Subject: six-wheeled uncrewed load carrier

Hello,

We supply small vehicles and trailers to army logistics units, by tender and through framework contracts. Our customers want a six-wheeled, battery-powered, unarmed carrier to take supplies over the last stretch of rough ground, driven by radio or by itself. We expect to build 100 a year.

It carries 200 kg in two crates, each up to 480 × 850 mm and 200 mm high, tied down at points good for 2 kN each. A 4.4 kg quadcopter rides above them. It has a 25.4 mm peg, 45 mm long, with a 6.2 mm cross hole 30 mm below its base, and a camera and aerials that hang up to 160 mm below that base. Its mount must stand a 400 N sideways pull, and so must any handrail.

To fit our transport boxes it must stay within 2.0 m long, 1.3 m wide and 1.3 m high, with tall antennas and drone removed. Without its load it may weigh 450 kg.

Loaded, it should reach 10 km/h, climb and park on a 25° slope, mount a 125 mm kerb and turn on the spot on rough ground. It should run for two hours at 1.5 m/s. Our chargers and manuals cover 51.2 V systems with 7.5 kW of drive power, so please keep to that. It must meet IP55 and work in air at up to 40 °C.

A person on either side must be able to stop it by hand. With a dead battery we must still be able to tow it; each towing point should take 2,400 N.

The works cost, without drone and sensors, should stay below €55,000. We have a general fabrication and machine shop, with paint and electrical assembly. Regular suppliers do castings, forgings, mouldings, composites, extrusions, heat treatment, rubber, springs and circuit boards.

Could you send us a layout and your reasoning?

Regards,
Vehicle programme office

---

## What the ground asks of each wheel

My mass estimate is 354 kg with the drone. Plate and cable tend to grow, so I size everything for 590 kg loaded, which allows 390 kg before payload. That puts 965 N on each wheel. On a ridge the middle pair may carry it all, 2.9 kN each.

| Case at 590 kg | Torque per wheel |
|---|---|
| 25° slope: (2,446 N pull + 262 N drag − 561 N from the light upper axle) / 4 × 0.25 m | 134 N m |
| Turn on the spot: 4 × 965 N × 0.8 × 0.625 / 0.48 × 0.25 / 6, plus 24 for rough ground | 192 N m |
| 150 mm kerb, middle axle (estimate, to be tested) | 250 N m |

## Six drives in a closed box

| Choice | Taken | Alternative | Why it loses |
|---|---|---|---|
| Drive | one motor per wheel | one motor and chains per side | turning takes 3 × 192 = 576 N m a side, so a much larger reducer, plus chains to tension inside a sealed hull |
| Springing | rigid hubs, soft tyres | swinging arms | six sets of arms and jointed shafts cost more, and the 1.3 m limit leaves the tyres only 85 mm more a side for them |
| Hull | aluminium: 5 mm, sides 6 mm, top 8 mm | 3 mm steel | the plates gain nearly 40 kg, two thirds of the 60 kg left under the limit, and an M5 thread gets under four turns |

Tyres of 500 mm stand 625 mm apart, on a 960 mm track. Opposite drives lie in line, with 44 mm between their sockets. A motor 118 mm across on an axle 250 mm up needs room down to 191 mm. Only three cross tunnels go down to 180 mm; the floor between them stays at 235 mm. The side plates drop to 155 mm behind the tyres, which still clears the kerb.

## One cartridge, made 600 times a year

Each motor gives 4 N m, or 8 N m at the driver's limit. Through 40:1 at 92% that is 147 N m continuous and 294 N m peak. The reducer is rated at 230 and 368 N m, so on paper the slope is continuous work and turns and kerbs are short overloads. At 4,800 rpm the wheel turns at 120 rpm, or 3.1 m/s.

Two 30207 taper bearings carry the wheel, and a key drives the axle, so wheel loads stay out of the gears. On the ridge, with tyres sliding sideways, the 35 mm axle sees, at the step outside its outer bearing, (2.3 kN × 250 + 2.9 kN × 12) / 4,216 mm³ = 145 MPa. At the keyway, a 27 mm core under 294 N m sees 76 MPa in shear. Neither sum counts the notches, so the forged 42CrMo4 axle's strength under shock and fatigue must be worked out before release.

A 6 N m spring brake on the motor shaft holds 240 N m at the wheel. The cartridge slides in from outside through a 120.5 mm bore and is held by six M10 screws. An O-ring under its flange seals the hull.

## Crates below, drone above

The load areas are 599 × 960 mm behind the cross bar and 538 × 960 mm ahead of it. Deck panels 4 mm thick close the service hatches. One 200 kg crate presses with 4.8 kPa; over a 295 mm opening that gives 0.63 × 0.0048 × 295² / 4² = 16 MPa. The hoops' legs stand 725 mm apart inside, so they stop an 850 mm crate from sliding off the end.

Crate tops reach 914 mm. The drone's saddle is at 1,124 mm, so its aerials clear them by 50 mm. The crates go on before the drone: lifted level over the 809 mm rail posts, they would strike its aerials. At 400 N the 30 × 30 × 2 steel post sees 400 × 366 / 1,961 = 75 MPa. Its foot is only 35 mm wide in the direction of travel, so each M6 screw takes 4.3 kN.

The 16 mm rail spans 515 mm between posts. Even as a simply supported bar it sees 128 MPa under 400 N.

## What each process asks of the shape

| Pieces | Material | Process and its demands |
|---|---|---|
| Hull plates, deck panels, lids | 5052-H32 | laser, some bent; 8 mm inside radius in 5 mm plate, threads tapped afterwards |
| Deck tubes, kerbs, beams | 6063-T6 | sawn, drilled and slotted; straight pieces only |
| Hub pads, seats, lashing eyes | 6061-T6 | laser; pads are bored before welding |
| Pods, rear boxes, hoods | 6061-T6 | milled; 100 sets do not repay moulds |
| Cartridge housings | 6061-T6 | turned; seats on one axis |
| Hoops, drone post | S235 | bent or sawn tube, welded |
| Rims | A356 | gravity die cast; 2° draft in the spoke windows |
| Axles | 42CrMo4 | forged, then turned and ground |
| Rotor shafts | C45 | turned, bearing seats ground |
| Motor covers | 3003-H14 | spun; O-ring lead-in turned |
| Radomes | PA12 | printed from powder, transparent to radio |
| Seals | foam, EPDM | cut from sheet; spacers set the foam's squeeze |

Tyres, reducers, motor sets, brakes, bearings, drivers, batteries, sensors and switches are bought.

## Power, cables and stopping

Two 25.6 V, 100 Ah batteries in series give 51.2 V and 5.12 kWh. They lie low between the axles. Full drive power draws 7,500 / 0.9 / 51.2 = 163 A, below the 200 A fuse. Overloads draw 340 A for seconds, so its melting curve, when warm, must be compared with them. Along the walls, drive power runs low and signals high, through trimmed slots in the bulkheads. No cable crosses a turning joint.

A stop button stands 12 mm proud of the deck on each side, where a flat palm finds it. The drivers brake first; then the contactor drops and the spring brakes close. For towing, a key on the tail lifts the brakes, fed from an inlet beside it when the battery is dead.

## Building and servicing

The tub is welded first, then the deck. After a leak test and paint, the six bench-built cartridges go in. Drivers, batteries and the two loaded trays are lowered through the hatches. Sensors and pods follow, then the deck panels, hoops, post and wheels. A cartridge comes out sideways once its wheel is off and its cables are unplugged. Work inside the hull means unloading the deck.

The tall antennas unscrew by hand. Their feeds stay in the sockets, so no lead twists.

## Check against the brief

| Target | Verdict |
|---|---|
| 100 a year | met: dedicated tooling is limited mainly to rims and axles |
| 200 kg in two crates | met: 538 × 960 mm in the smaller area |
| Tie-downs, 2 kN | to be tested: a level pull puts 7.0 kN on each front M6 bolt |
| Drone and its mount, 400 N | aerials clear the crates by 50 mm; the peg has only 0.6 mm of play in the post, so set the tube's tolerance and dress its inner seam; strength to be tested at the foot |
| Rail, 400 N | to be tested: the bar sees 128 MPa, but the edge tube's 3 mm wall under each post is unproved |
| 2.0 × 1.3 × 1.3 m | met: 1,756 mm over tow eyes, 1,170 over bumpers, 1,138 over hoops |
| 450 kg without load | met by estimate: 354 kg, perhaps 390; weigh the first one |
| 10 km/h | to be tested: 11.3 km/h at the motors' top speed, but their torque there must be measured |
| 25° slope | to be tested: on firm ground with equal crates 134 of 147 N m, a thin margin on a guessed drag, so measure the motors' heat on a long climb; uneven crates need a short overload; parked, tyres and brakes hold about 3.9 kN against 2.4 |
| 125 mm kerb | to be tested |
| Turn on the spot | to be tested: 192 N m is a short overload |
| Two hours at 1.5 m/s | met by estimate, with drag at a tenth of the weight for soft ground: 868 W / 0.75 + 250 W = 1.41 kW; 80% of the charge lasts 2.9 h |
| 51.2 V, 7.5 kW | met: 6 × 1.25 kW |
| IP55 | to be tested |
| 40 °C air | to be tested: 600 W of heat in cruising over 45 W/K warms the hull by 13 K; full load gives 1.5 kW, which would in time mean 33 K, but the charge then lasts under 40 minutes, so measure batteries and drivers on such a run in 40 °C air |
| Stop from either side | layout met; function to be tested |
| Driven by radio or by itself | radio, scanners and navigation computer are drawn; the driving software isn't shown and has to be proved |
| Towing, 2,400 N, dead battery | met for a straight pull: about 28 MPa in the eye's M12 shank, which yields near 200, and 26 MPa in its welded pad, which yields near 110; a slanting pull is still to be calculated; brake release to be tested |
| €55,000 | not costed: the parts list must be priced first; served by six alike cartridges, rigid hubs and laser-cut plate |

The rigid hubs trade ride for simplicity. The motor housing keeps only 1.7 mm between its screw holes and the floors of its fin grooves. Those screws only pull along their length, and pilots centre the housing. The encoder sits behind the brake, so its temperature needs measuring.

design.py (build123d, millimetres) builds the pieces and their assembly, and ends with product, the parts list, where each made piece names the folder of its shop programs. Its other words: bodies: what moves as one, the first standing still; joins: how the copies of a body hold; joints: a tree, each at 0 in the pose drawn; couples: gears, screws, belts and cables; rolls: how it runs on the floor; cables: drawn only; order: each copy with the way it comes from, and how far; show: about six seconds of the product at work; along: threaded on before the wire is fixed; carries: the load of its use; yearly: how many are made in a year; spec: the ratings, loads, sizes and flows of such a product; drives: what moves each axis; tools: tool points with their payload; unit: two parts of one bought reducer or screw. Part 1 of 4:

FILE: design.py
"""Six-wheeled skid-steer carrier: a welded aluminium hull with a railed deck and six alike drive cartridges."""
import math

from build123d import *


# ---------------------------------------------------------------- running gear
TYRE_D, TYRE_W, TREAD_DEPTH, TYRE_LUGS = 500, 170, 10, 26
AXLE_Z = TYRE_D / 2
AXLE_PITCH = 625
AXLES = (-AXLE_PITCH, 0, AXLE_PITCH)
TRACK = 960
SIDES = (-1, 1)  # right, left
CARTRIDGE_CLOCK = (60, 60, 0)  # rear, middle, front; in steps of the hub bolts
WHEEL_CLOCK = (5, 0, -8)  # of each wheel on its cartridge

# ---------------------------------------------------------------- hull
PLATE, BEND_R = 5, 8
THIN, THIN_BEND_R = 3, 4
HULL_Y, WALL = 365, 6  # the side plates carry the hubs
INNER_Y = HULL_Y - WALL
FLOOR_Z, TUNNEL_Z, LOBE_Z = 235, 180, 155  # the tunnels just clear the motors; the side plates' lobes hang behind the tyres
TUNNEL_FLAT, TUNNEL_HALF = 50, 160
TUNNEL_MOUTH, LOBE_MOUTH = (TUNNEL_FLAT + FLOOR_Z - z for z in (TUNNEL_Z, LOBE_Z))
NOSE_X, NOSE_HALF, NOSE_TOP, KNEE_Z, CHIN_X, TAIL_X = 854, 341, 745, 450, 810, -828
GLACIS = math.atan2(NOSE_X - CHIN_X, KNEE_Z - FLOOR_Z)  # its lean from upright
CORNER = INNER_Y - NOSE_HALF  # the hull's front corners are cut at 45 degrees
SIDE_FRONT_X = NOSE_X - PLATE - CORNER
TOP_Z, TOP_T = 700, 8
DECK_Z = TOP_Z + TOP_T
BULKHEADS = (-475, -150, 150, 475)
BULKHEAD_WINDOW = (272, 300, 650)  # half width, sill, head
CABLE_SLOT, CABLE_SLOT_Y, CABLE_SLOT_Z = (48, 124, 12), 321, (388, 622)  # width, height, radius; power low, signals high
TRIM_T, TRIM_LAP = 2, 4  # rubber trim on the edges that cables pass
BAYS = tuple((BULKHEADS[i] + BULKHEADS[i + 1]) / 2 for i in (0, 2))  # battery bays
HATCHES = ((-635, -495, 325), (-460, -165, 325), (-135, 5, 325), (165, 460, 325), (490, 585, 325), (668, 800, 300))  # from, to, half width
PAD_D, PAD_T, DRIVE_PORT_D = 180, 15, 132  # the port leaves the pad a land for its inner seam
PAD_Y = HULL_Y + PAD_T
DRAIN_D, DRAIN_T, DRAIN_SPIGOT, DRAIN_Y = 36, 8, 20, 322  # flush with each tunnel's floor, in the lee of a lobe
TOW_Y, TOW_Z = 310, 412
TOW_PAD = (2 * (INNER_Y - TOW_Y), 120, 15)  # behind each eye, out to the side plate
BROW_X = (822, 868)
FRONT_PORT, REAR_PORT, PORT_D = (786, 665), (-728, 658), 48  # cable ways through the side plates

# ---------------------------------------------------------------- deck
DECK_Y, EDGE_Y = 520, 560
DECK_REAR_X, EDGE_X = -832, (-570, 634)
TUBE_WALL, TUBE_R = 3, 1
EDGE_H, KERB = 20, 40
KERB_Y = DECK_Y - KERB
KERB_TOP = DECK_Z + KERB
MID_X = 47  # cross bar, drone post and middle rail post
SLOT_L, SLOT_W, SLOT_PITCH = 36, 9, 77
SIDE_SLOTS = (-542, -395, *(562 - SLOT_PITCH * k for k in range(11) if k != 6))
TOP_SLOTS = tuple(MID_X + x for x in (-450, -297, -145, 85, 238, 400))
KERB_HOLE_D, KERB_HOLES = 12.5, tuple(MID_X + s * (269 + 58 * k) for s in SIDES for k in range(3))
KERB_TOP_HOLES = (MID_X + 48, MID_X + 106)
OUTRIGGERS, OUTRIGGER = (-480, -300, 110, 600), (40, 25)
TABS, TAB = (-300, 110), (72, 44, 14)
POST, POST_WALL, POST_H, POST_PITCH, POST_CAP = 25, 2, 98, 515, 28
RAIL_D, RAIL_H = 16, 84
RAIL_COLLAR, RAIL_PIN = (22, 2.5, 22), (5, 45)  # at the rear post: diameter, wall, length; diameter, length
COLLAR_X = (POST + RAIL_COLLAR[2]) / 2 - POST_PITCH
RAIL_Y = (DECK_Y + EDGE_Y) / 2
CROSS_BAR_W = 35
BEAM_X, BEAM_W, BEAM_SLOTS, BEAM_SLOT_X = -698, 80, (-300, -225, 0, 75, 150), -25
SLEEVE_BOSS_D, SLEEVE_BOSS_PLAY, SLEEVE_BOSS_THREAD = 20, 0.3, 16  # through both walls of its tube
BOSS_SPIGOT_D, BOSS_SPIGOT_L, BOSS_SPIGOT_HOLE = 15, TOP_T + 6, 16  # through the top plate
FRONT_BEAM, FRONT_BEAM_WALL = 40, 5  # under the top plate, below the front lashing eyes
WEEP_D, WEEP_Y, WEEP_RISE = 6, 300, 7  # drains in the rear beam's back wall, just above its seam
EDGE_BAR_T, BUMPER = 20, (-814, 681)
GASKET_T, GASKET_GAP = 1.2, 1  # solid rubber under the machined fittings, squeezed 17%
FOAM_T, FOAM_GAP = 3, 2  # closed-cell foam under panels, pods and stop boxes, squeezed 33% down to spacers
FITTING_Z = DECK_Z + GASKET_GAP
PANEL_T, PANEL_Z = 4, DECK_Z + FOAM_GAP
PANEL_TOP = PANEL_Z + PANEL_T
PANEL_Y, NECK_Y, SEAM_X = KERB_Y - 2, 353, 642
PANEL_X = {"rear": (BEAM_X + BEAM_W / 2 + 2, MID_X - CROSS_BAR_W / 2 - 2), "front": (MID_X + CROSS_BAR_W / 2 + 2, SEAM_X - 1), "nose": (SEAM_X + 1, BROW_X[0] - 2)}
SCREW_LINE_Y, NOSE_SCREW_X, NOSE_SCREW_Y = 340, (655, 810), 325
END_ROW = [SCREW_LINE_Y * k / 5 for k in range(-5, 6, 2)]
SUNK_SCREWS = {  # close round the hatches, so that foam at 80 kPa bows no panel more than 0.2 of its 1 mm squeeze
    "rear": [(x, y) for x in (-645, 16) for y in END_ROW] + [(-513 + 132 * k, s * SCREW_LINE_Y) for k in range(4) for s in SIDES],
    "front": [(145, y) for y in END_ROW] + [(x, s * SCREW_LINE_Y) for x in (260, 375, 490, 594) for s in SIDES] + [(600, y) for y in (-245, 50, 150)],
    "nose": [(x, s * NOSE_SCREW_Y / 2) for x in NOSE_SCREW_X for s in SIDES] + [(sum(NOSE_SCREW_X) / 2, s * NOSE_SCREW_Y) for s in SIDES]}
BUTTON_SCREWS = [(x, k * NOSE_SCREW_Y) for x in NOSE_SCREW_X for k in (-1, 0, 1)]
PANEL_SCREWS = {**SUNK_SCREWS, "nose": SUNK_SCREWS["nose"] + BUTTON_SCREWS}
HOOP_X, HOOP_Y, HOOP_D, HOOP_WALL, HOOP_BEND_R = 657, 380, 35, 2, 70
HOOP_KNEE_Z, HOOP_TOP_Z, HOOP_LEAN = 955, 1118, 25
HOOP_SLEEVE_D, HOOP_SLEEVE_L = 40, 100
BRACE_D, BRACE_OUT, BRACE_KNEE_Z, BRACE_BEND_R = 32, 88, 842, 64
SEAT_L, SEAT_W, SEAT_T, FOOT_T, FOOT_BOLTS = 196, 50, 15, 8, (166, 26)
TIE_W, TIE_T, TIE_RISE = 46, 5, 30  # round leg and brace, over the foot
FOOT_Z = DECK_Z + SEAT_T
HOOP_Z = FOOT_Z + FOOT_T
SEAT_START = HOOP_X + BRACE_OUT / 2 - SEAT_L / 2
CLAMP_X, CLAMP_Y = (BEAM_X, 618), (-100, 295)
CLAMP_BASE, CLAMP_ARCH, CLAMP_PEAK, CLAMP_EYE, CLAMP_T, CLAMP_BOLTS = (112, 12), (76, 84), 96, (40, 44), 20, 94
RISER_W, RISER_H, RISER_SHIM_L = 30, 35, 106
CLAMP_Z = (KERB_TOP, PANEL_TOP + RISER_H)
MAST, MAST_WALL, MAST_TOP, MAST_PLATE_L, MAST_PLATE_T, MAST_BOLTS = 30, 2, 1124, 90, 10, 66
SADDLE, DRONE_PEG, PEG_BOLT_DROP = (110, 50), (25.4, 45), 30  # the drone's peg stands in the post, with a bolt across

# ---------------------------------------------------------------- corners, nose and tail
POD_X, POD_Y, POD_CHAMFER, POD_H, POD_SKIRT, POD_R = (635, 826), (410, 566), 76, 68, 47, 4
POD_WALLS, POD_ROOF, POD_ROOM_R = (22, 26, 17), 8, 12  # rear, inner and front; outer; slanted
SKIRT_T = 7
POD_L, POD_W = POD_X[1] - POD_X[0], POD_Y[1] - POD_Y[0]
POD_SCREWS, POD_WAY, POD_WAY_D = ((11, 11), (11, 139), (98, 11), (98, 139)), (140, 39), 30  # from the rear inner corner
POD_ROOF_SCREWS = ((180, 11), (180, 66))  # sunk, from above, where the lamp box lies under the deck
WINDOW, WINDOW_CLEAR, WINDOW_DEPTH, WINDOW_Z, GLASS_T = (94, 62), (78, 44), 7, 33, 3
POD_CAMERA = (36, 35)  # from the inner wall, over the gasket
SCANNER, SCANNER_BACK, SCANNER_SCREWS = (66, 34, 54), 36, 50
DOME_AT, CAP_AT, BASE_PCD = (77, 76), (62, 104), 52  # on the right pod, on the left pod
DOME_BASE_D, DOME_BASE_H, DOME_D, DOME_H, DOME_SPIGOT = 146, 52, 162, 53, (138, 8)
DOME_WELL, DOME_PEDESTAL = (126, 16), 44  # a ring that lightens the base; the array stands above its rim
DOME_RECESS = (30, 14, 3, 41)  # in its front: width, height, depth, level
FLUTES, FLUTE_D, FLUTE_H = 30, 8, 30
CAP_BASE_D, CAP_BASE_H, CAP_D, CAP_H, CAP_SPIGOT = 78, 52, 86, 45, (70, 16)
SATELLITE_STUD = (16, 12)  # M16 x 1.5
RADOME_WALL, RADOME_PLAY = 3, 0.3
BASE_RING, BASE_GROOVE = (62, 2), (3, 1.6)  # O-ring under each base, squeezed 20%
LAMP_BOX_X, LAMP_BOX_Y, LAMP_BOX_Z = 750, 490, 574
LAMP_AT, LAMP_D, LAMP_BEZEL, LAMP_PCD, LAMP_DEEP = (448, 618), 46, 68, 58, 28
MARKER_AT, MARKER_HEAD, MARKER_STUD = (392, 638), (20, 12), (12, 12)  # M12 x 1.5
SPONSON_X, SPONSON_Y, SPONSON_Z = (-800, -652), 535, 612
TAIL_LAMP_Z = 661
REAR_BOX_AT, REAR_BOX, REAR_BOX_CHAMFER, REAR_BOX_H, REAR_BOX_BORE, REAR_BOX_PCD, REAR_CAMERA_Z = (-638, 498), 132, 34, 63, 100, 114, 45
LID_T, LID_PAIR = 8, 24  # degrees between the screws of a pair
REAR_BOX_WAY, WAY_D = (-673, 484), 21
REAR_FACET = (REAR_BOX - REAR_BOX_CHAMFER) / math.sqrt(2)
CAMERA_D, CAMERA_L, CAMERA_HEAD = 20, 26, (30, 3)  # M20 x 1.5 barrel
TAIL_CAMERA_AT = (0, 665)  # looks astern
ANTENNA_AT, ANTENNA_TOP, SOCKET_D, SOCKET_H, SOCKET_PCD = (-772, 503), 1537, 100, 36, 78
FEED_HEAD, FEED_WAY_D = (27, 4), 34  # the hexagon of the coaxial feed under each socket, and its hole in the deck
HOOD, HOOD_AT, HOOD_ROOM, HOOD_SCREWS = (186, 126, 14), (246, 675), (158, 112, 8), (172, 100)
LOUVRES, LOUVRE_PITCH, LOUVRE = 6, 17, (156, 10, 4)
BREATHER_Z = 680  # M12 x 1.5, high up under each hood
FASCIA, FASCIA_Z, FASCIA_WINDOW = (302, 132), 678, (274, 107, 7)  # window: size and rise
FASCIA_T = 6  # its top edge presses the foam from corner to corner
FASCIA_SCREWS = [(s * y, z) for s in SIDES for y, z in ((144, 55), (144, -55), (48, -55))]
LENSES = ((-112, -23, 34), (-56, -11, 46), (-15, -12, 20))  # y, z from the panel's middle, diameter
OPTICS_BOX, OPTICS_SCREWS = (-67, -13, 134, 62, 60), ((-112, 10), (-15, -34))  # middle, size, depth
STEREO_WINDOW, STEREO_BOX = (-42, 46, 124, 20), (-42, 46, 150, 26, 22)
FLOOD_WINDOW, FLOOD_BOX = (78, -11, 86, 38), (78, -11, 112, 50, 40)
STOP_AT, STOP_BOX, STOP_HEAD_H, STOP_PROUD = (-168, 653), (68, 68, 53), 39, 12  # the head stands proud of the deck's edge, for a flat palm
STOP_SCREWS, STOP_FLOOR, STOP_ENTRY = ((-27, -20), (27, 20)), 2.5, (13, 5)
STOP_PLATE_Y, STOP_DROP = EDGE_Y + STOP_PROUD - STOP_HEAD_H - STOP_BOX[2] - FOAM_GAP, TOP_Z - STOP_AT[1]
STOP_ANGLE = (80, 40, 6)  # behind the box
CHARGE_AT, CHARGE_COVER, LANYARD_AT = (-405, 525), (140, 16), (100, 95)
CHARGE_D, CHARGE_RIM, CHARGE_FLANGE, CHARGE_SCREWS = 42, 14, 3, 56  # the cover screws onto the socket's M42 x 1.5 collar, down to the seal in its rim
LANYARD_D, LANYARD_EYE, LANYARD_GROOVE = 1.5, (10, 5), (136, 2.5, 4.5)  # its loop turns in a groove of the cover
ISOLATOR_AT, ISOLATOR_D, ISOLATOR_SCREWS = (-150, 640), 52, 72
RESET_AT, RELEASE_KEY_AT, RELEASE_INLET_AT = ((y, 630) for y in (120, 185, 250))

# ---------------------------------------------------------------- wheel; z outward from the tyre's middle
BEAD_R, LIP_R, RIM_HALF, FLANGE_Z, BEAD_Z = 139.3, 152, 75, 68, 48  # 11 inch AT rim, 278.6 at the heel
BEAD_TAPER, HUMP = 5, (2.7, 3.5, 3)  # degrees; rise, half width and radius of the safety hump behind each bead
WELL_R, WELL_Z = 124, (-24, -4, 26)  # drop centre
THROAT = (116, 31)  # narrowest place of the barrel
RIM_HUB_R, RIM_FACE_Z, RIM_MOUNT_Z = 62, 42, 20
SPOKES, SPOKE_DRAFT = 8, 2
PETAL, FORK_R, FORK_ANGLE = ((64, 14, 9), (80, 21, 9), (156, 5)), 89, 34
WHEEL_PCD, WHEEL_PILOT, WHEEL_PILOT_L, WHEEL_CBORE, WHEEL_SEAT_Z = 90, 50, 7, 26, 31  # 4 x 90 wheel pattern
WHEEL_WASHER = (13, 25.4, 3.4)  # wide wedge lock pair; at 90 N m a bolt pulls 35 kN, 96 MPa on the T6 rim
VALVE_SEAT, VALVE_LEAN = (127.5, 37.5), 45  # in the well's outer flank; the stem looks out through a fork
VALVE_HOLE, VALVE_CBORE, VALVE_GRIP = 11.5, 21, 4  # TR413 takes a wall of 4 at most; the counterbore leaves 3.5

# ---------------------------------------------------------------- drive cartridge; z outward from the hub pad
PLAY, HUB_PLAY = 0.04, 0.5  # of a pilot in its bore; of the housing in its pad, which welding draws out of round
HUB_PILOT, HUB_PCD, HUB_FLANGE, HUB_NOSE, HUB_END_Z, HUB_WAIST = 120, 150, (175, 16), (84, 100), -30, 62
O_RING, O_GROOVE = (128, 3.5), (5, 2.6)  # in the pad's face, squeezed 26%, and 17% where the pad has warped by 0.3
BONDED_SEAL = (8.7, 14, 1)  # under the reducer screws, whose holes pass inside the O-ring
CONE_SEAT = 35.02  # m5, ground
CONE_BORE, CUP_D, TAPER_T, CONE_W, CUP_W, ROLLERS = 35, 72, 18.25, 17, 15, 17  # bearing 30207
CUP_Z = (8, 70)  # backs of the inner and the outer cup
AXLE_WAIST = (34.5, CUP_Z[0] + 1, CUP_Z[1] - 1)  # relieved between the seats
SEAL_D, SEAL_BORE, SEAL_W, SEAL_Z = 50, 75, 8, 99
MOUNT_Z = TRACK / 2 - PAD_Y + RIM_MOUNT_Z
AXLE_FLANGE, SCALLOP = (124, 12), (64, 24)  # scallops let the driver reach the reducer screws
AXLE_THREAD_Z, AXLE_RELIEF, AXLE_TAIL, AXLE_END_Z = -23, (32.6, -12.5, -9.5), 32, -84
RING_NUT = (52, 11)
AXLE_KEY, AXLE_KEY_Z, MOTOR_KEY, INPUT_KEY_Z, BRAKE_KEY_Z = (10, 8, 56, 5), -53.5, (5, 5, 20, 3), -112, -235  # DIN 6885: width, height, length, depth in the shaft
RATIO, REDUCER_D, REDUCER_PCD, REDUCER_PILOT, MOTOR_PILOT, MOTOR_Z = 40, 115, 100, 80, 70, -130
MOTOR_D, SHIELD_Z, BRAKE_Z, SHIELD_BACK_Z, SHIELD_SPIGOT = 118, -208, -224, -226, 4
FIN_ROOT, FIN_GAP, FIN_PITCH, FINS = 110, 3, 6, 11
FIN_Z = [SHIELD_Z + FIN_PITCH * (k + 1) for k in range(FINS)]
STATOR_D, STATOR_BORE, STATOR_Z, WINDING, ROTOR_BORE, AIR_GAP = 85, 53, (-195, -155), 7, 30, 0.6
BALL_BORE, BALL_D, BALL_W, BALL_ROW, BALL_Z, BALL_SHOULDER = 17, 40, 12, (29, 6.75), (-216, -146), (22, 33)  # bearing 6203
WAVE_OD, WAVE_ID, WAVE_T, WAVE_H = 39.6, 33.2, 0.5, 1.9  # preloads the rear one with 70 N; 3.55 high when free
SHAFT_END_D, SHAFT_TAIL_D, SHAFT_COLLAR, SHAFT_Z = 14, 10, (36, 3), (-284, -251, -127, -99)
BRAKE_D, BRAKE_L, BRAKE_BORE, BRAKE_HUB_L, BRAKE_PCD, BRAKE_ANGLE = 88, 42, 30, 22, 72, 30
CLIP_T, CLIP_B, CLIP_LUG, CLIP_HOLE, CLIP_GAP = 1, 2.1, (3.4, 3.5), 1.7, 3.3  # DIN 471 14 x 1 holds the brake's hub to its shoulder
CLIP_GROOVE = (13.4, BRAKE_Z - BRAKE_HUB_L - 1.1, BRAKE_Z - BRAKE_HUB_L)
ENCODER_PLATE_T, ENCODER_SPIGOT, ENCODER_PILOT = 6, 3, 20
ENCODER_Z = BRAKE_Z - BRAKE_L - ENCODER_PLATE_T
ENCODER, ENCODER_SCREWS, ENCODER_EAR, ENCODER_HUB, SET_SCREW_Z = (44, 16), 54, 3, 16, -3.5
COVER_T, COVER_R, COVER_PCD, COVER_STEP = 2, 4, 98, 10
COVER_STANDOFF = (4, 85, 8, 7, 10)  # thread, length, stud, across flats, tapped depth
COVER_END_Z = SHIELD_BACK_Z - COVER_STANDOFF[1] - COVER_T
COVER_RING, COVER_GROOVE = (109, 2.5), (110, SHIELD_BACK_Z + 3.4, SHIELD_BACK_Z + 6.6)  # squeezed 20%
LEAD_IN_L, LEAD_IN_ANGLE, LEAD_IN_R = 2.5, 20, 0.5  # in the cover's mouth, wider than the O-ring and rounded at both edges: ISO 3601-2
LEAD_SLOT = (29, 53, 20)  # radii and width
POWER_PLUG, ENCODER_PLUG = (32, 40, 25, 42), (12, 16, 14, 20)  # angled sockets, swivelled upward: thread, body, height and reach of the outlet
ENCODER_PLUG_AT, PLUG_IN = (40, -30), 6  # radius and angle

# ---------------------------------------------------------------- electrics
BATTERY, BATTERY_FOOT, BATTERY_BOLTS, BATTERY_POLES = (216, 500, 220), (26, 6), (160, 526), (80, 175, 18)  # poles: apart, height, length
BATTERY_DATA = (200, 175)  # y and z of a CAN socket on each long side
BEARER, BEARER_Y = (240, 50, 15), 256
BATTERY_Z = FLOOR_Z + PLATE + BEARER[2]
TRAY, TRAY_BOLTS, LUG, LUG_Z, BUFFER = (284, 610), (252, 570), (48, 30, 10), 500, (25, 20)
TRAY_Z = LUG_Z + BUFFER[1]
DRIVER, DRIVER_SCREWS, DRIVER_X, DRIVER_Y, DRIVER_Z = (120, 110, 45), (100, 96), (-565, -65, 734), 150, 470  # each lies right under a hatch
DRIVER_PAD = (150, 60, 8)  # a shelf from the wall: width, reach past the driver's middle, thickness
DRIVER_SOCKETS = {"motor": (-38, 0, 28), "supply": (-6, 0, 24), "encoder": (44, 0, 16), "bus a": (22, -22, 16), "bus b": (22, 22, 16)}  # x toward the axle, y, diameter
FAN, FAN_T, FAN_SCREWS, FAN_BORE, FAN_AT = 80, 25, 71.5, 76, (25, 98)  # on the same shelf, blowing down on motor and reducer
CHOPPER_SHELF_W = 100  # along the front bulkhead's sill
SOCKET_L, UNIT_EAR, UNIT_BASE, DRIVER_BASE = 8, 14, 4, 8
BOARD, BOARD_T, BOARD_HOLE_D, BOARD_AT = (100, 140), 1.6, 3.2, (-75, -30)
BOARD_HOLES = [(s * 45, y) for s in SIDES for y in (-65, 0, 65)]
STANDOFF = (3, 10, 6, 5.5, 6)  # thread, length, stud, across flats, tapped depth
BOARD_PLUGS = {"supply": (-36, -45), "stop": (-36, -15), "bus": (-36, 15), "link": (-36, 45), "precharge": (38, -45), "head": (38, -15), "tail": (38, 15), "fans": (38, 45)}
UNITS = {  # tray or shelf, place on it, size, cooling fins, sockets
    "Main fuse": (0, (-105, -190), (36, 110, 32), 0, [(0, -35), (0, 35)]),
    "Contactor": (0, (-35, -205), (64, 76, 62), 0, [(-16, 24), (16, 24), (-16, -24), (16, 0)]),  # in, out, coil, tap of the input
    "Precharge unit": (0, (30, -230), (44, 70, 26), 0, [(10, -18), (10, 18), (-10, 18)]),  # in, coil, out
    "Auxiliary fuses": (0, (98, -200), (70, 100, 30), 0, [(-4, -5), (-4, 38), (-4, 16), (22, 38), (22, -30), (-22, -36)]),  # feed, return, 24 V, 12 V, charge, precharge
    "Distribution block": (0, (0, -20), (190, 170, 44), 0, [(-19, -65), (75, -65), (20, -65), (-75, -25), (-75, 25), (75, -25), (75, 25), (40, -45), (40, 45), (0, -40), (10, 68)]),
    "Release unit": (0, (-119, 30), (40, 110, 30), 0, [(0, -35), (0, 0), (0, 35)]),  # 24 V and stop loop, key, bus
    "Converter 24 V": (0, (-60, 190), (110, 140, 44), 5, [(15, -55), (-20, 55), (20, 55)]),
    "Converter 12 V": (0, (62, 190), (90, 140, 36), 4, [(25, -55), (0, 55), (28, 55)]),
    "Radio": (1, (-60, -205), (110, 120, 40), 5, [(-35, -46), (-35, 46), (0, 46), (35, 46), (35, -46)]),
    "Safety relay": (1, (65, -205), (60, 120, 56), 0, [(x, y) for y in (-24, 0, 24, 48, -48) for x in (-15, 15)]),
    "Ethernet switch": (1, (65, -30), (100, 150, 32), 0, [(x, y) for x in (-32, 0, 32) for y in (-54, -18, 18, 54)]),
    "Navigation computer": (1, (45, 175), (150, 170, 56), 7, [(x, y) for y in (-71, 71) for x in (-54, -18, 18, 54)]),
    "Inertial unit": (1, (-90, 170), (50, 50, 28), 0, [(0, 0)]),
    "Brake chopper": (2, (5, 0), (70, 320, 50), 4, [(0, 146)])}

COARSE = {3: 0.5, 4: 0.7, 5: 0.8, 6: 1, 8: 1.25, 10: 1.5, 12: 1.75}  # ISO 261 pitches
CLEAR = {3: 3.4, 4: 4.5, 5: 5.5, 6: 6.6, 8: 9, 10: 11, 12: 13.5}  # ISO 273 clearance holes
SUNK_HEAD = 11.2  # ISO 10642 M5
SPACER_D, FOAM_GRIP = {4: 8, 5: 10}, 0.96  # round spacers, by their screw; the foam's holes are so much smaller, and keep them
WELD_PLAY = 0.5  # of a tube or boss in its hole
UP = (Align.CENTER, Align.CENTER, Align.MIN)
DOWN = (Align.CENTER, Align.CENTER, Align.MAX)


# ================================================================ sketch helpers
def sketch(corners, plane=Plane.XY):
    """A polygon. A corner's third number is its radius or, if negative, its chamfer."""
    area = sum(a[0] * b[1] - a[1] * b[0] for a, b in zip(corners, [*corners[1:], corners[0]]))
    with BuildSketch(plane) as face:
        Polygon(*[c[:2] for c in (corners if area > 0 else corners[::-1])], align=None)
        for size in sorted({c[2] for c in corners if len(c) > 2 and c[2]}):
            picked = [face.vertices().sort_by_distance((*c[:2], 0))[0] for c in corners if c[2:] == (size,)]
            fillet(picked, size) if size > 0 else chamfer(picked, -size)
    return face.sketch


def moved(corners, dx, dy):
    return [(c[0] + dx, c[1] + dy, *c[2:]) for c in corners]


def both_sides(corners):
    """The half of an outline at +y, and its mirror image."""
    return [*corners, *[(c[0], -c[1], *c[2:]) for c in corners[::-1]]]


def polar(r, angle):
    return r * math.cos(math.radians(angle)), r * math.sin(math.radians(angle))


def circle_of(pcd, count, start=0):
    return [polar(pcd / 2, start + 360 * k / count) for k in range(count)]


def corners_of(x, y):
    return [(a * x / 2, b * y / 2) for a in SIDES for b in SIDES]


def folded(path, thickness, radius):
    """The section of a bent plate whose underside follows path; the metal lies to the left."""
    ways = [math.atan2(b[1] - a[1], b[0] - a[0]) for a, b in zip(path, path[1:])]
    under, over = [], []
    for k, (x, z) in enumerate(path):
        before, after = ways[max(k - 1, 0)], ways[min(k, len(ways) - 1)]
        turn = (after - before + math.pi) % math.tau - math.pi
        out, radii = thickness / math.cos(turn / 2), (radius + thickness, radius) if turn > 0 else (radius, radius + thickness)
        under.append((x, z, radii[0] if turn else 0))
        over.append((x - out * math.sin(before + turn / 2), z + out * math.cos(before + turn / 2), radii[1] if turn else 0))
    return sketch(under + over[::-1], Plane.XZ)


def holes(places, diameter, z=0):
    """Through holes in the part that is being built, which lies about z. A thread stands at its major diameter."""
    with Locations((0, 0, z)), Locations(*places):
        Hole(diameter / 2)


def tapped(places, size, depth):
    """Blind threads, drilled three pitches deeper."""
    with Locations(*places):
        Cylinder(size / 2, depth, align=DOWN, mode=Mode.SUBTRACT)
        Cylinder(round(size - COARSE[size], 1) / 2, depth + 3 * COARSE[size], align=DOWN, mode=Mode.SUBTRACT)


def on(point, z_dir=(0, 0, 1), x_dir=None):
    """A place whose z looks along z_dir; on an upright face its y looks up."""
    x_dir = x_dir or ((1, 0, 0) if abs(z_dir[2]) > 0.9 else (-z_dir[1], z_dir[0], 0))
    return Location(Plane(origin=point, x_dir=x_dir, z_dir=z_dir))


def flat_plate(length, width, thickness, radius=2, places=(), diameter=0):
    with BuildPart() as plate:
        with BuildSketch():
            RectangleRounded(length, width, radius) if radius else Rectangle(length, width)
        extrude(amount=thickness)
        if places:
            holes(places, diameter)
    return plate.part


def box_tube(width, height, wall, length):
    """Along x about the origin; width along y."""
    with BuildPart() as tube:
        with BuildSketch(Plane.YZ):
            RectangleRounded(width, height, TUBE_R)
            Rectangle(width - 2 * wall, height - 2 * wall, mode=Mode.SUBTRACT)
        extrude(amount=length / 2, both=True)
    return tube.part


def round_tube(diameter, wall, length):
    with BuildPart() as tube:
        with BuildSketch(Plane.YZ):
            Circle(diameter / 2)
            Circle(diameter / 2 - wall, mode=Mode.SUBTRACT)
        extrude(amount=length / 2, both=True)
    return tube.part


def turned(section):
    with BuildPart() as piece:
        revolve(sketch(section, Plane.XZ), Axis.Z)
    return piece.part


# ================================================================ hull weldment
TUNNEL_PATH = [(-TUNNEL_HALF, FLOOR_Z - TUNNEL_Z), (-TUNNEL_MOUTH, FLOOR_Z - TUNNEL_Z), (-TUNNEL_FLAT, 0), (TUNNEL_FLAT, 0), (TUNNEL_MOUTH, FLOOR_Z - TUNNEL_Z), (TUNNEL_HALF, FLOOR_Z - TUNNEL_Z)]
NOSE_PATH = moved([(AXLE_PITCH + TUNNEL_HALF, FLOOR_Z), (CHIN_X, FLOOR_Z), (NOSE_X, KNEE_Z), (NOSE_X, NOSE_TOP)], -NOSE_X, -KNEE_Z)
TAIL_PATH = moved([(TAIL_X, TOP_Z), (TAIL_X, FLOOR_Z), (-AXLE_PITCH - TUNNEL_HALF, FLOOR_Z)], -TAIL_X, -FLOOR_Z)
BROW_PATH = [(BROW_X[1] - BROW_X[0], NOSE_TOP + THIN - DECK_Z), (0, NOSE_TOP + THIN - DECK_Z), (0, 0)]
LAMP_BOX_PATH = [(0, 0), (LAMP_BOX_Y - HULL_Y, 0), (LAMP_BOX_Y - HULL_Y, TOP_Z - LAMP_BOX_Z)]
SPONSON_L, SPONSON_W, SPONSON_H = SPONSON_X[1] - SPONSON_X[0], SPONSON_Y - PLATE - HULL_Y, TOP_Z - SPONSON_Z
SPONSON_PATH = [(0, SPONSON_H), (0, 0), (SPONSON_L, 0), (SPONSON_L, SPONSON_H)]
CORNER_RUN = CORNER / math.sin(GLACIS)  # down the glacis, until it has the hull's full width
POD_PLAN = [(0, 0, POD_R), (POD_L, 0, POD_R), (POD_L, POD_W - POD_CHAMFER, POD_R), (POD_L - POD_CHAMFER, POD_W, POD_R), (0, POD_W, POD_R)]
POD_FACET = (POD_L - POD_CHAMFER / 2, POD_W - POD_CHAMFER / 2)
REAR_BOX_SCREWS = [place for s in SIDES for place in circle_of(REAR_BOX_PCD, 4, s * LID_PAIR / 2)]
BASE_SCREWS = circle_of(BASE_PCD, 3, -90)
SCANNER_AT = tuple(v - SCANNER_BACK / math.sqrt(2) for v in POD_FACET)


def inside_facet(wall):
    """x + y on a pod's slanted face, moved in by wall."""
    return sum(POD_FACET) - wall * math.sqrt(2)


def pod_seat():
    """The outer edge of the deck under a pod, inside its skirt."""
    tongue, facet, step = POD_W - SKIRT_T - 1, inside_facet(SKIRT_T + 1), LAMP_BOX_Y - POD_Y[0]
    return [(POD_L, step), (facet - step, step), (facet - tongue, tongue), (0, tongue)]


def at_pod(points, side):
    return [(POD_X[0] + x, side * (POD_Y[0] + y)) for x, y in points]


def side_plate(charge_port):
    outer = BEND_R + PLATE
    belly = [c for x in AXLES for c in ((x - LOBE_MOUTH, FLOOR_Z, BEND_R), (x - TUNNEL_FLAT, LOBE_Z, outer), (x + TUNNEL_FLAT, LOBE_Z, outer), (x + LOBE_MOUTH, FLOOR_Z, BEND_R))]
    outline = [(TAIL_X, TOP_Z), (TAIL_X, FLOOR_Z, outer), *belly, (CHIN_X, FLOOR_Z, outer), (SIDE_FRONT_X, FLOOR_Z + (SIDE_FRONT_X - CHIN_X) / math.tan(GLACIS)), (SIDE_FRONT_X, TOP_Z)]
    with BuildPart() as plate:
        extrude(sketch(moved(outline, 0, -AXLE_Z)), WALL)
        holes([(x, 0) for x in AXLES], DRIVE_PORT_D)
        for place, diameter in ((FRONT_PORT, PORT_D), (REAR_PORT, PORT_D), (STOP_AT, 12)):
            holes(moved([place], 0, -AXLE_Z), diameter)
        if charge_port:
            x, z = CHARGE_AT[0], CHARGE_AT[1] - AXLE_Z
            holes([(x, z)], CHARGE_D + 1)
            holes(moved([*circle_of(CHARGE_SCREWS, 2), LANYARD_AT], x, z), 4)
    return plate.part


def make_right_side_plate():
    return side_plate(True)


def make_left_side_plate():
    return side_plate(False)


def make_axle_tunnel():
    with BuildPart() as tunnel:
        extrude(folded(TUNNEL_PATH, PLATE, BEND_R), INNER_Y, both=True)
        holes([(0, DRAIN_Y)], DRAIN_SPIGOT + WELD_PLAY)
    return tunnel.part


def make_floor_plate():
    return flat_plate(AXLE_PITCH - 2 * TUNNEL_HALF, 2 * INNER_Y, PLATE, 0)


def make_nose_plate():
    glacis = Plane(origin=(0, 0, 0), x_dir=(-math.sin(GLACIS), 0, -math.cos(GLACIS)), z_dir=(math.cos(GLACIS), 0, -math.sin(GLACIS)))
    start = 2  # the corner's taper begins under the bend
    with BuildPart() as nose:
        extrude(folded(NOSE_PATH, PLATE, BEND_R), INNER_Y, both=True)
        for s in SIDES:
            extrude(sketch([(-TOP_Z, s * NOSE_HALF), (start, s * NOSE_HALF), (start + CORNER_RUN, s * INNER_Y), (start + CORNER_RUN, s * HULL_Y), (-TOP_Z, s * HULL_Y)], glacis), 90, both=True, mode=Mode.SUBTRACT)
        with BuildSketch(Plane.YZ):
            with Locations((0, FASCIA_Z + FASCIA_WINDOW[2] - KNEE_Z)):
                RectangleRounded(*FASCIA_WINDOW[:2], 2)
            with Locations(*[(s * HOOD_AT[0], BREATHER_Z - KNEE_Z) for s in SIDES]):
                Circle(12 / 2)
            with Locations(*[c for s in SIDES for c in moved(corners_of(*HOOD_SCREWS), s * HOOD_AT[0], HOOD_AT[1] - KNEE_Z)], *moved(FASCIA_SCREWS, 0, FASCIA_Z - KNEE_Z)):
                Circle(4 / 2)
        extrude(amount=-PLATE, mode=Mode.SUBTRACT)
    return nose.part


def make_corner_strip():
    width, height = CORNER * math.sqrt(2), TOP_Z - KNEE_Z
    with BuildPart() as strip:
        extrude(sketch([(0, height), (0, 0), (width, -CORNER / math.tan(GLACIS)), (width, height)]), PLATE)
    return strip.part


def make_tail_plate():
    with BuildPart() as tail:
        extrude(folded(TAIL_PATH, PLATE, BEND_R), INNER_Y, both=True)
        with BuildSketch(Plane.YZ):
            with Locations(*[(s * TOW_Y, TOW_Z - FLOOR_Z) for s in SIDES]):
                Circle(CLEAR[12] / 2)
            with Locations((ISOLATOR_AT[0], ISOLATOR_AT[1] - FLOOR_Z)):
                Circle(ISOLATOR_D / 2 + 0.5)
                with GridLocations(ISOLATOR_SCREWS, 0, 2, 1):
                    Circle(5 / 2)
            with Locations(*moved([RESET_AT, RELEASE_KEY_AT, RELEASE_INLET_AT], 0, -FLOOR_Z)):
                Circle(22.3 / 2)  # IEC 60947-5-1 panel hole
            with Locations(*moved([TAIL_CAMERA_AT], 0, -FLOOR_Z)):
                Circle(CAMERA_D / 2)
        extrude(amount=PLATE, mode=Mode.SUBTRACT)
    return tail.part


def make_bulkhead():
    height, base = TOP_Z - FLOOR_Z - PLATE, FLOOR_Z + PLATE
    half, sill, head = BULKHEAD_WINDOW
    with BuildPart() as bulkhead:
        extrude(sketch([(-INNER_Y, 0, -12), (INNER_Y, 0, -12), (INNER_Y, height, -8), (-INNER_Y, height, -8)]), PLATE)  # the snipes drain, and clear the seams
        with BuildSketch():
            with Locations((0, (sill + head) / 2 - base)):
                RectangleRounded(2 * half, head - sill, 20)
            with Locations(*[(s * CABLE_SLOT_Y, z - base) for s in SIDES for z in CABLE_SLOT_Z]):
                RectangleRounded(*CABLE_SLOT)
        extrude(amount=PLATE, mode=Mode.SUBTRACT)
    return bulkhead.part


def face_groove(seal, groove):
    """The outline of an O-ring's groove in a flat face."""
    with BuildSketch() as outline:
        Circle((sum(seal) + groove[0]) / 2)
        Circle((sum(seal) - groove[0]) / 2, mode=Mode.SUBTRACT)
    return outline.sketch


def make_hub_pad():
    """Finished first, then welded round its rim and inside the port, on a jig bar through both sides; the side plate closes its threads."""
    with BuildPart() as pad:
        Cylinder(PAD_D / 2, PAD_T, align=DOWN)
        holes([(0, 0)], HUB_PILOT + HUB_PLAY)
        chamfer(pad.edges().group_by(Axis.Z)[-1].sort_by(SortBy.RADIUS)[0], 1)
        extrude(face_groove(O_RING, O_GROOVE), -O_GROOVE[1], mode=Mode.SUBTRACT)
        holes(circle_of(HUB_PCD, 6), 10)
    return pad.part


def make_driver_pad():
    """About the driver's middle, y toward the wall; turned over, it serves the other hand."""
    width, reach, thickness = DRIVER_PAD
    wall = INNER_Y - DRIVER_Y
    with BuildPart() as pad:
        extrude(sketch([(-width / 2, wall), (-width / 2, -reach, 8), (width / 2, -reach, 8), (width / 2, wall)]), thickness / 2, both=True)
        holes(corners_of(*DRIVER_SCREWS), 5)
        holes([FAN_AT], FAN_BORE)
        holes(moved(corners_of(FAN_SCREWS, FAN_SCREWS), *FAN_AT), 4)
    return pad.part


def make_chopper_shelf():
    return flat_plate(CHOPPER_SHELF_W, 2 * INNER_Y, PLATE, 0, moved(unit_screws("Brake chopper"), *UNITS["Brake chopper"][1]), 4)


def make_battery_bearer():
    return flat_plate(*BEARER, 4, [(s * BATTERY_BOLTS[0] / 2, BATTERY_BOLTS[1] / 2 - BEARER_Y) for s in SIDES], 8)


def make_tray_lug():
    reach = (BULKHEADS[1] - BULKHEADS[0] - PLATE - TRAY_BOLTS[0]) / 2
    with BuildPart() as lug:
        extrude(sketch(both_sides([(-reach, LUG[1] / 2), (LUG[0] - reach, LUG[1] / 2, 8)])), LUG[2])
        holes([(0, 0)], 6)
    return lug.part


DRAIN_SECTION = [(6, PLATE), (DRAIN_SPIGOT / 2, PLATE, -0.5), (DRAIN_SPIGOT / 2, 0), (DRAIN_D / 2, 0, -0.5), (DRAIN_D / 2, -DRAIN_T, -3), (6, -DRAIN_T)]


def make_drain_boss():
    return turned(DRAIN_SECTION)


def make_tow_pad():
    return flat_plate(*TOW_PAD, 4, [(0, 0)], 12)


def make_top_plate():
    pod = moved(pod_seat(), POD_X[0], POD_Y[0])
    half = [(NOSE_X - PLATE, NOSE_HALF + 1), (NOSE_X, NOSE_HALF + 1), (NOSE_X, NOSE_HALF + 4), (NOSE_X - CORNER - 1, HULL_Y), (POD_X[1], HULL_Y), *pod,
            (POD_X[0], DECK_Y), (EDGE_X[0], DECK_Y), (EDGE_X[0], EDGE_Y), (DECK_REAR_X, EDGE_Y, 6)]
    with BuildPart() as plate:
        extrude(sketch(both_sides(half)), TOP_T)
        with BuildSketch():
            for x0, x1, y in HATCHES:
                with Locations(((x0 + x1) / 2, 0)):
                    RectangleRounded(x1 - x0, 2 * y, 8)
            with Locations((NOSE_X - PLATE, STEREO_BOX[0])):
                RectangleRounded(48, 150, 6)  # for the stereo camera's lead
            with Locations(*[c for s in SIDES for c in at_pod([POD_WAY], s)]):
                Circle(POD_WAY_D / 2)
            for (x, y), diameter in ((ANTENNA_AT, FEED_WAY_D), (REAR_BOX_WAY, WAY_D)):
                with Locations((x, -y), (x, y)):
                    Circle(diameter / 2)
        extrude(amount=TOP_T, mode=Mode.SUBTRACT)
        holes([c for s in SIDES for c in at_pod(moved(circle_of(SCANNER_SCREWS, 2, -45), *SCANNER_AT), s)], 4)
        holes([c for row in PANEL_SCREWS.values() for c in row] + [c for s in SIDES for c in moved(REAR_BOX_SCREWS, REAR_BOX_AT[0], s * REAR_BOX_AT[1])], 5)
        holes([c for s in SIDES for c in moved(circle_of(SOCKET_PCD, 4), ANTENNA_AT[0], s * ANTENNA_AT[1])] + RISER_BOLTS, 6)
        holes([c for s in SIDES for c in at_pod(POD_SCREWS, s)], CLEAR[5])
        holes([c for s in SIDES for c in at_pod(POD_ROOF_SCREWS, s)], 5)
        holes(SLEEVE_BOSSES, BOSS_SPIGOT_HOLE)
    return plate.part


def make_brow():
    with BuildPart() as brow:
        extrude(folded(BROW_PATH, THIN, THIN_BEND_R), NOSE_HALF, both=True)
    return brow.part


def make_brow_cap():
    length, height = NOSE_X - PLATE - BROW_X[0] - THIN, NOSE_TOP - DECK_Z
    with BuildPart() as cap:
        extrude(sketch([(0, 0), (length, 0), (length, height), (0, height, THIN_BEND_R)]), PLATE)
    return cap.part


def make_lamp_box():
    with BuildPart() as box:
        extrude(folded(LAMP_BOX_PATH, PLATE, BEND_R), (POD_X[1] - LAMP_BOX_X) / 2 - PLATE, both=True)
    return box.part


def lamp_cheek(lamp):
    width, height = LAMP_BOX_PATH[-1]
    with BuildPart() as cheek:
        extrude(sketch([(0, 0), (width, 0, BEND_R + PLATE), (width, height), (0, height)]), PLATE)
        if lamp:
            centre = LAMP_AT[0] - HULL_Y, LAMP_AT[1] - LAMP_BOX_Z
            holes([centre], LAMP_D + 1)
            holes(moved(circle_of(LAMP_PCD, 2, 90), *centre), 3)
            holes(moved([MARKER_AT], -HULL_Y, -LAMP_BOX_Z), MARKER_STUD[0])
    return cheek.part


def make_lamp_box_front():
    return lamp_cheek(True)


def make_lamp_box_back():
    return lamp_cheek(False)


def make_sponson():
    with BuildPart() as box:
        extrude(folded(SPONSON_PATH, PLATE, BEND_R), SPONSON_W / 2, both=True)
        with BuildSketch(Plane.YZ):
            with Locations((0, TAIL_LAMP_Z - SPONSON_Z)):
                Circle(LAMP_D / 2 + 0.5)
                with GridLocations(LAMP_PCD, 0, 2, 1):
                    Circle(3 / 2)
        extrude(amount=PLATE, mode=Mode.SUBTRACT)
    return box.part


def make_sponson_end():
    with BuildPart() as end:
        extrude(sketch([(0, SPONSON_H), (0, 0, BEND_R + PLATE), (SPONSON_L, 0, BEND_R + PLATE), (SPONSON_L, SPONSON_H)]), PLATE)
    return end.part


def make_stop_plate():
    """An angle; its long leg hangs down along y."""
    long, short, wall = STOP_ANGLE
    with BuildPart() as plate:
        extrude(sketch([(0, 0), (long, 0), (long, wall), (wall, wall), (wall, short), (0, short)], Plane.YZ), STOP_BOX[0] / 2, both=True)
        holes([(0, STOP_DROP)], 12)  # M12 x 1.5 for the gland
        holes([(x, STOP_DROP - y) for x, y in STOP_SCREWS], 4)
    return plate.part


# ================================================================ deck tubes and rails
EDGE_L, EDGE_MID = EDGE_X[1] - EDGE_X[0], sum(EDGE_X) / 2
BEAM_L = 2 * HOOP_Y - SEAT_W
RAIL_L = 2 * POST_PITCH + POST
CLAMP_HOLES = [y + s * CLAMP_BOLTS / 2 for y in CLAMP_Y for s in SIDES]
RISER_BOLTS = [(CLAMP_X[1], y) for y in CLAMP_HOLES]
SLEEVE_BOSSES = moved(circle_of(MAST_BOLTS, 2, 90), MID_X, 0) + [(BEAM_X, y) for y in CLAMP_HOLES]
SLEEVE_BOSS_R, SLEEVE_BOSS_L = (SLEEVE_BOSS_D - SLEEVE_BOSS_PLAY) / 2, KERB + BOSS_SPIGOT_L
BOSS_FOOT, BOSS_HEAD = [(BOSS_SPIGOT_D / 2, -SLEEVE_BOSS_L, -0.5), (BOSS_SPIGOT_D / 2, -KERB), (SLEEVE_BOSS_R, -KERB, -0.5)], (SLEEVE_BOSS_R, 0, -0.5)


def make_edge_tube():
    """Slotted for lashing hooks; turned over, it serves the other side."""
    with BuildPart() as tube:
        add(box_tube(EDGE_Y - DECK_Y, EDGE_H, TUBE_WALL, EDGE_L))
        with BuildSketch(Plane.XZ.offset((EDGE_Y - DECK_Y) / 2)):
            with Locations(*[(x - EDGE_MID, 0) for x in SIDE_SLOTS]):
                SlotOverall(SLOT_L, SLOT_W)
        extrude(amount=-TUBE_WALL, mode=Mode.SUBTRACT)
        with BuildSketch():
            with Locations(*[(x - EDGE_MID, 0) for x in TOP_SLOTS]):
                SlotOverall(SLOT_L, 2 * SLOT_W)
        extrude(amount=EDGE_H, both=True, mode=Mode.SUBTRACT)
    return tube.part


def make_edge_bar():
    """Carries the deck edge on to the rear corner, and holds the bumper."""
    x, z = BUMPER[0] - DECK_REAR_X, BUMPER[1] - TOP_Z
    low, length = TOP_T - EDGE_H, EDGE_X[0] - DECK_REAR_X
    with BuildPart() as bar:
        extrude(sketch([(0, 0), (0, 2 * z, 6), (2 * x, 2 * z, 6), (2 * x + 8, low, 6), (length, low), (length, 0)]), EDGE_BAR_T)
        holes([(x, z)], 8)
    return bar.part


def make_lashing_tab():
    with BuildPart() as tab:
        extrude(sketch([(-TAB[0] / 2, 0), (-TAB[1] / 2, -TAB[2], 6), (TAB[1] / 2, -TAB[2], 6), (TAB[0] / 2, 0)]), PLATE)
    return tab.part


def make_outrigger():
    return box_tube(*OUTRIGGER, TUBE_WALL, DECK_Y - HULL_Y)


def make_kerb():
    with BuildPart() as kerb:
        add(box_tube(KERB, KERB, TUBE_WALL, EDGE_L))
        holes([on((x - EDGE_MID, 0, 0), (0, 1, 0)) for x in KERB_HOLES], KERB_HOLE_D)
        with Locations(*[(x - EDGE_MID, 0, KERB / 2) for x in KERB_TOP_HOLES]):
            Hole(KERB_HOLE_D / 2, TUBE_WALL)
    return kerb.part


def make_cross_bar():
    with BuildPart() as bar:
        add(box_tube(CROSS_BAR_W, KERB, TUBE_WALL, 2 * KERB_Y))
        holes(circle_of(MAST_BOLTS, 2), SLEEVE_BOSS_D)
    return bar.part


def make_rear_beam():
    with BuildPart() as beam:
        add(box_tube(BEAM_W, KERB, TUBE_WALL, BEAM_L))
        holes([(y, 0) for y in CLAMP_HOLES], SLEEVE_BOSS_D)
        with Locations(*[on((s * WEEP_Y, BEAM_W / 2, WEEP_RISE - KERB / 2), (0, 1, 0)) for s in SIDES]):
            Hole(WEEP_D / 2, TUBE_WALL)
        with BuildSketch():
            with Locations(*[(y, -BEAM_SLOT_X) for y in BEAM_SLOTS]):
                SlotOverall(SLOT_L, SLOT_W)
        extrude(amount=KERB, mode=Mode.SUBTRACT)
    return beam.part


def make_front_beam():
    """Carries the front lashing eyes to the side plates. Its holes vent it, and clear the bolts' tips whichever way round it lies."""
    with BuildPart() as beam:
        add(box_tube(FRONT_BEAM, FRONT_BEAM, FRONT_BEAM_WALL, 2 * INNER_Y))
        holes([(s * y, 0) for s in SIDES for y in CLAMP_HOLES], CLEAR[8])
    return beam.part

def make_sleeve_boss():
    """Stands on the top plate; welded all round under that, and flush in its tube's top wall."""
    with BuildPart() as boss:
        revolve(sketch([(0, -SLEEVE_BOSS_L), *BOSS_FOOT, BOSS_HEAD, (0, 0)], Plane.XZ), Axis.Z)
        tapped([(0, 0, 0)], 6, SLEEVE_BOSS_THREAD)
    return boss.part


def make_rail_post():
    with BuildPart() as post:
        add(box_tube(POST, POST, POST_WALL, POST_H))
        holes([(RAIL_H - POST_H / 2, 0)], RAIL_D + WELD_PLAY)
    return post.part


def make_post_cap():
    return flat_plate(POST_CAP, POST_CAP, THIN)


def make_rail():
    with BuildPart() as rail:
        Cylinder(RAIL_D / 2, RAIL_L, rotation=(0, 90, 0))
        holes([(COLLAR_X, 0)], RAIL_PIN[0])
    return rail.part


def make_rail_collar():
    with BuildPart() as collar:
        add(round_tube(*RAIL_COLLAR))
        holes([(0, 0)], CLEAR[RAIL_PIN[0]])
    return collar.part


def make_hoop_seat():
    return flat_plate(SEAT_L, SEAT_W, SEAT_T, 3, corners_of(*FOOT_BOLTS), 8)


# ================================================================ deck panels, hoops, clamps and post
def panel_middle(which):
    return sum(PANEL_X[which]) / 2


def panel_outline(which):
    x0, x1 = PANEL_X[which]
    notch = SEAT_START - 2
    half = {"rear": [(x1, PANEL_Y, 3), (EDGE_X[0] + 2, PANEL_Y, 3), (EDGE_X[0] + 2, PANEL_Y - 16), (-notch, PANEL_Y - 16 - notch - EDGE_X[0] - 2), (-notch, NECK_Y, 3), (x0, NECK_Y, 3)],
            "front": [(x1, NECK_Y, 3), (notch, NECK_Y, 3), (notch, PANEL_Y, 3), (x0, PANEL_Y, 3)],
            "nose": [(x1, NECK_Y, 3), (x0, NECK_Y, 3)]}[which]
    return sketch(moved(both_sides(half), -panel_middle(which), 0))


def deck_panel(which):
    screws = moved(PANEL_SCREWS[which], -panel_middle(which), 0)
    with BuildPart() as panel:
        extrude(panel_outline(which), PANEL_T)
        holes(screws, CLEAR[5])
        with Locations(*[(x - panel_middle(which), y, PANEL_T) for x, y in SUNK_SCREWS[which]]):
            Cone(CLEAR[5] / 2, SUNK_HEAD / 2, (SUNK_HEAD - CLEAR[5]) / 2, align=DOWN, mode=Mode.SUBTRACT)
        if which == "front":
            holes(moved(RISER_BOLTS, -panel_middle(which), 0), CLEAR[6])
    return panel.part


def deck_gasket(which):
    middle = panel_middle(which)
    with BuildPart() as gasket:
        extrude(panel_outline(which), FOAM_T)
        with BuildSketch():
            if which == "front":
                with Locations(*[(CLAMP_X[1] - middle, y) for y in CLAMP_Y]):
                    RectangleRounded(RISER_W, RISER_SHIM_L, 2)
            for x0, x1, y in HATCHES:
                if PANEL_X[which][0] < x0 < PANEL_X[which][1]:
                    with Locations(((x0 + x1) / 2 - middle, 0)):
                        RectangleRounded(x1 - x0, 2 * y, 8)
        extrude(amount=FOAM_T, mode=Mode.SUBTRACT)
        holes(moved(PANEL_SCREWS[which], -middle, 0), FOAM_GRIP * SPACER_D[5])
    return gasket.part


def make_rear_panel():
    return deck_panel("rear")


def make_front_panel():
    return deck_panel("front")


def make_nose_panel():
    return deck_panel("nose")


def make_rear_gasket():
    return deck_gasket("rear")


def make_front_gasket():
    return deck_gasket("front")


def make_nose_gasket():
    return deck_gasket("nose")


HOOP_PATH = [(0, 0), (0, HOOP_KNEE_Z - HOOP_Z), ((HOOP_TOP_Z - HOOP_KNEE_Z) * math.tan(math.radians(HOOP_LEAN)), HOOP_TOP_Z - HOOP_Z), (HOOP_Y, HOOP_TOP_Z - HOOP_Z)]
BRACE_PATH = [(0, 0), (0, BRACE_KNEE_Z - HOOP_Z), (BRACE_OUT, BRACE_KNEE_Z - HOOP_Z + BRACE_OUT)]


def bent_tube(path, diameter, radius):
    with BuildPart() as tube:
        with BuildLine(Plane.XZ) as centre:
            FilletPolyline(*path, radius=radius)
        with BuildSketch():
            Circle(diameter / 2)
            Circle(diameter / 2 - HOOP_WALL, mode=Mode.SUBTRACT)
        sweep(path=centre.line)
    return tube.part


def make_hoop_half():
    return bent_tube(HOOP_PATH, HOOP_D, HOOP_BEND_R)


def make_hoop_brace():
    with BuildPart() as brace:
        add(bent_tube(BRACE_PATH, BRACE_D, BRACE_BEND_R))
        holes([(BRACE_OUT, 0)], HOOP_D)  # coped to the hoop's leg
    return brace.part


def make_hoop_sleeve():
    return round_tube(HOOP_SLEEVE_D, HOOP_WALL, HOOP_SLEEVE_L)


def make_hoop_foot():
    with BuildPart() as foot:
        add(flat_plate(SEAT_L, SEAT_W, FOOT_T, 3, corners_of(*FOOT_BOLTS), CLEAR[8]))
        holes(circle_of(BRACE_OUT, 2), CLEAR[8])  # vents of the two tubes
    return foot.part


def make_hoop_tie():
    with BuildPart() as tie:
        with BuildSketch():
            SlotCenterToCenter(BRACE_OUT, TIE_W)
        extrude(amount=TIE_T)
        for s, diameter in zip(SIDES, (HOOP_D, BRACE_D)):
            holes([(s * BRACE_OUT / 2, 0)], diameter + WELD_PLAY)
    return tie.part


def make_litter_clamp():
    """A plain lashing eye: the straps that hold a load down on the deck hook into it. It takes no pole."""
    (base, rise), (wide, high) = CLAMP_BASE, CLAMP_ARCH
    half = [(base / 2, 0), (base / 2, rise, 3), (wide / 2, rise, 2), (wide / 2, high, 8)]
    with BuildPart() as clamp:
        extrude(sketch([*half, (0, CLAMP_PEAK, 20), *[(-c[0], *c[1:]) for c in half[::-1]]]), CLAMP_T)
        with BuildSketch():
            with Locations((0, high / 2)):
                RectangleRounded(*CLAMP_EYE, 10)
        extrude(amount=CLAMP_T, mode=Mode.SUBTRACT)
        holes([on((s * CLAMP_BOLTS / 2, 0, CLAMP_T / 2), (0, 1, 0)) for s in SIDES], CLEAR[6])
    return clamp.part


def make_clamp_riser():
    with BuildPart() as riser:
        Box(CLAMP_BASE[0], RISER_W, RISER_H)
        holes(circle_of(CLAMP_BOLTS, 2), CLEAR[6])
    return riser.part


def make_riser_shim():
    return flat_plate(RISER_SHIM_L, RISER_W, FOAM_GAP, 2, circle_of(CLAMP_BOLTS, 2), CLEAR[6])


MAST_L = MAST_TOP - KERB_TOP - MAST_PLATE_T - PLATE


def make_drone_post():
    with BuildPart() as post:
        add(box_tube(MAST, MAST, MAST_WALL, MAST_L))
        holes([on((PEG_BOLT_DROP - PLATE - MAST_L / 2, 0, 0), (0, 1, 0))], CLEAR[6])
    return post.part


def make_drone_saddle():
    return flat_plate(*SADDLE, PLATE, 8, [(0, 0)], MAST - 2 * MAST_WALL)


def make_post_plate():
    with BuildPart() as plate:
        add(flat_plate(MAST_PLATE_L, CROSS_BAR_W, MAST_PLATE_T, 4, circle_of(MAST_BOLTS, 2), CLEAR[6]))
        holes([(0, 0)], CLEAR[6])  # vent
    return plate.part


# ================================================================ pods, boxes and covers
POD_ROOM = [(x, y, POD_ROOM_R) for x, y in (
    (POD_WALLS[0], POD_WALLS[0]), (POD_L - POD_WALLS[0], POD_WALLS[0]), (POD_L - POD_WALLS[0], inside_facet(POD_WALLS[2]) - POD_L + POD_WALLS[0]),
    (inside_facet(POD_WALLS[2]) - POD_W + POD_WALLS[1], POD_W - POD_WALLS[1]), (POD_WALLS[0], POD_W - POD_WALLS[1]))]
SKIRT_START = LAMP_BOX_Y - POD_Y[0] + 5
POD_RECESS = [(-30, -30), (POD_L + 30, -30), (POD_L + 30, SKIRT_START), (inside_facet(SKIRT_T) - SKIRT_START, SKIRT_START),
              (inside_facet(SKIRT_T) - POD_W + SKIRT_T, POD_W - SKIRT_T, POD_ROOM_R), (-30, POD_W - SKIRT_T)]
POD_THREAD = 14


def pod(top_at):
    """The left pod: a cup over the deck's corner, with a skirt outside."""
    window = Plane(on((*POD_FACET, WINDOW_Z), (1, 1, 0)))
    with BuildPart() as cup:
        extrude(sketch(POD_PLAN, Plane.XY.offset(-POD_SKIRT)), POD_SKIRT + POD_H)
        extrude(sketch(POD_RECESS), -POD_SKIRT, mode=Mode.SUBTRACT)
        extrude(sketch(POD_ROOM), POD_H - POD_ROOF, mode=Mode.SUBTRACT)
        with BuildSketch(window):
            RectangleRounded(*WINDOW, 5)
        extrude(amount=-WINDOW_DEPTH, mode=Mode.SUBTRACT)
        with BuildSketch(window):
            RectangleRounded(*WINDOW_CLEAR, 5)
        extrude(amount=-POD_WALLS[2] - 4, mode=Mode.SUBTRACT)
        with Locations(on((POD_L, *POD_CAMERA), (1, 0, 0))):
            Cylinder(CAMERA_D / 2, CAMERA_L, align=DOWN, mode=Mode.SUBTRACT)
        tapped([on((x, y, 0), (0, 0, -1)) for x, y in POD_SCREWS], 5, POD_THREAD)
        with Locations(*[(x, y, POD_H) for x, y in POD_ROOF_SCREWS]):
            CounterSinkHole(CLEAR[5] / 2, SUNK_HEAD / 2, POD_H, 90)
        holes([top_at], WAY_D - 1)
        holes(moved(BASE_SCREWS, *top_at), CLEAR[5])
    return cup.part


def make_left_pod():
    return pod(CAP_AT)


def make_right_pod():
    with BuildPart() as cup:
        add(pod(DOME_AT))
        mirror(about=Plane.XZ, mode=Mode.REPLACE)
    return cup.part


def make_pod_gasket():
    with BuildPart() as gasket:
        extrude(sketch([*POD_PLAN[:2], *pod_seat()]), FOAM_T)
        extrude(sketch(POD_ROOM), FOAM_T, mode=Mode.SUBTRACT)
        holes(POD_SCREWS + POD_ROOF_SCREWS, FOAM_GRIP * SPACER_D[5])
    return gasket.part
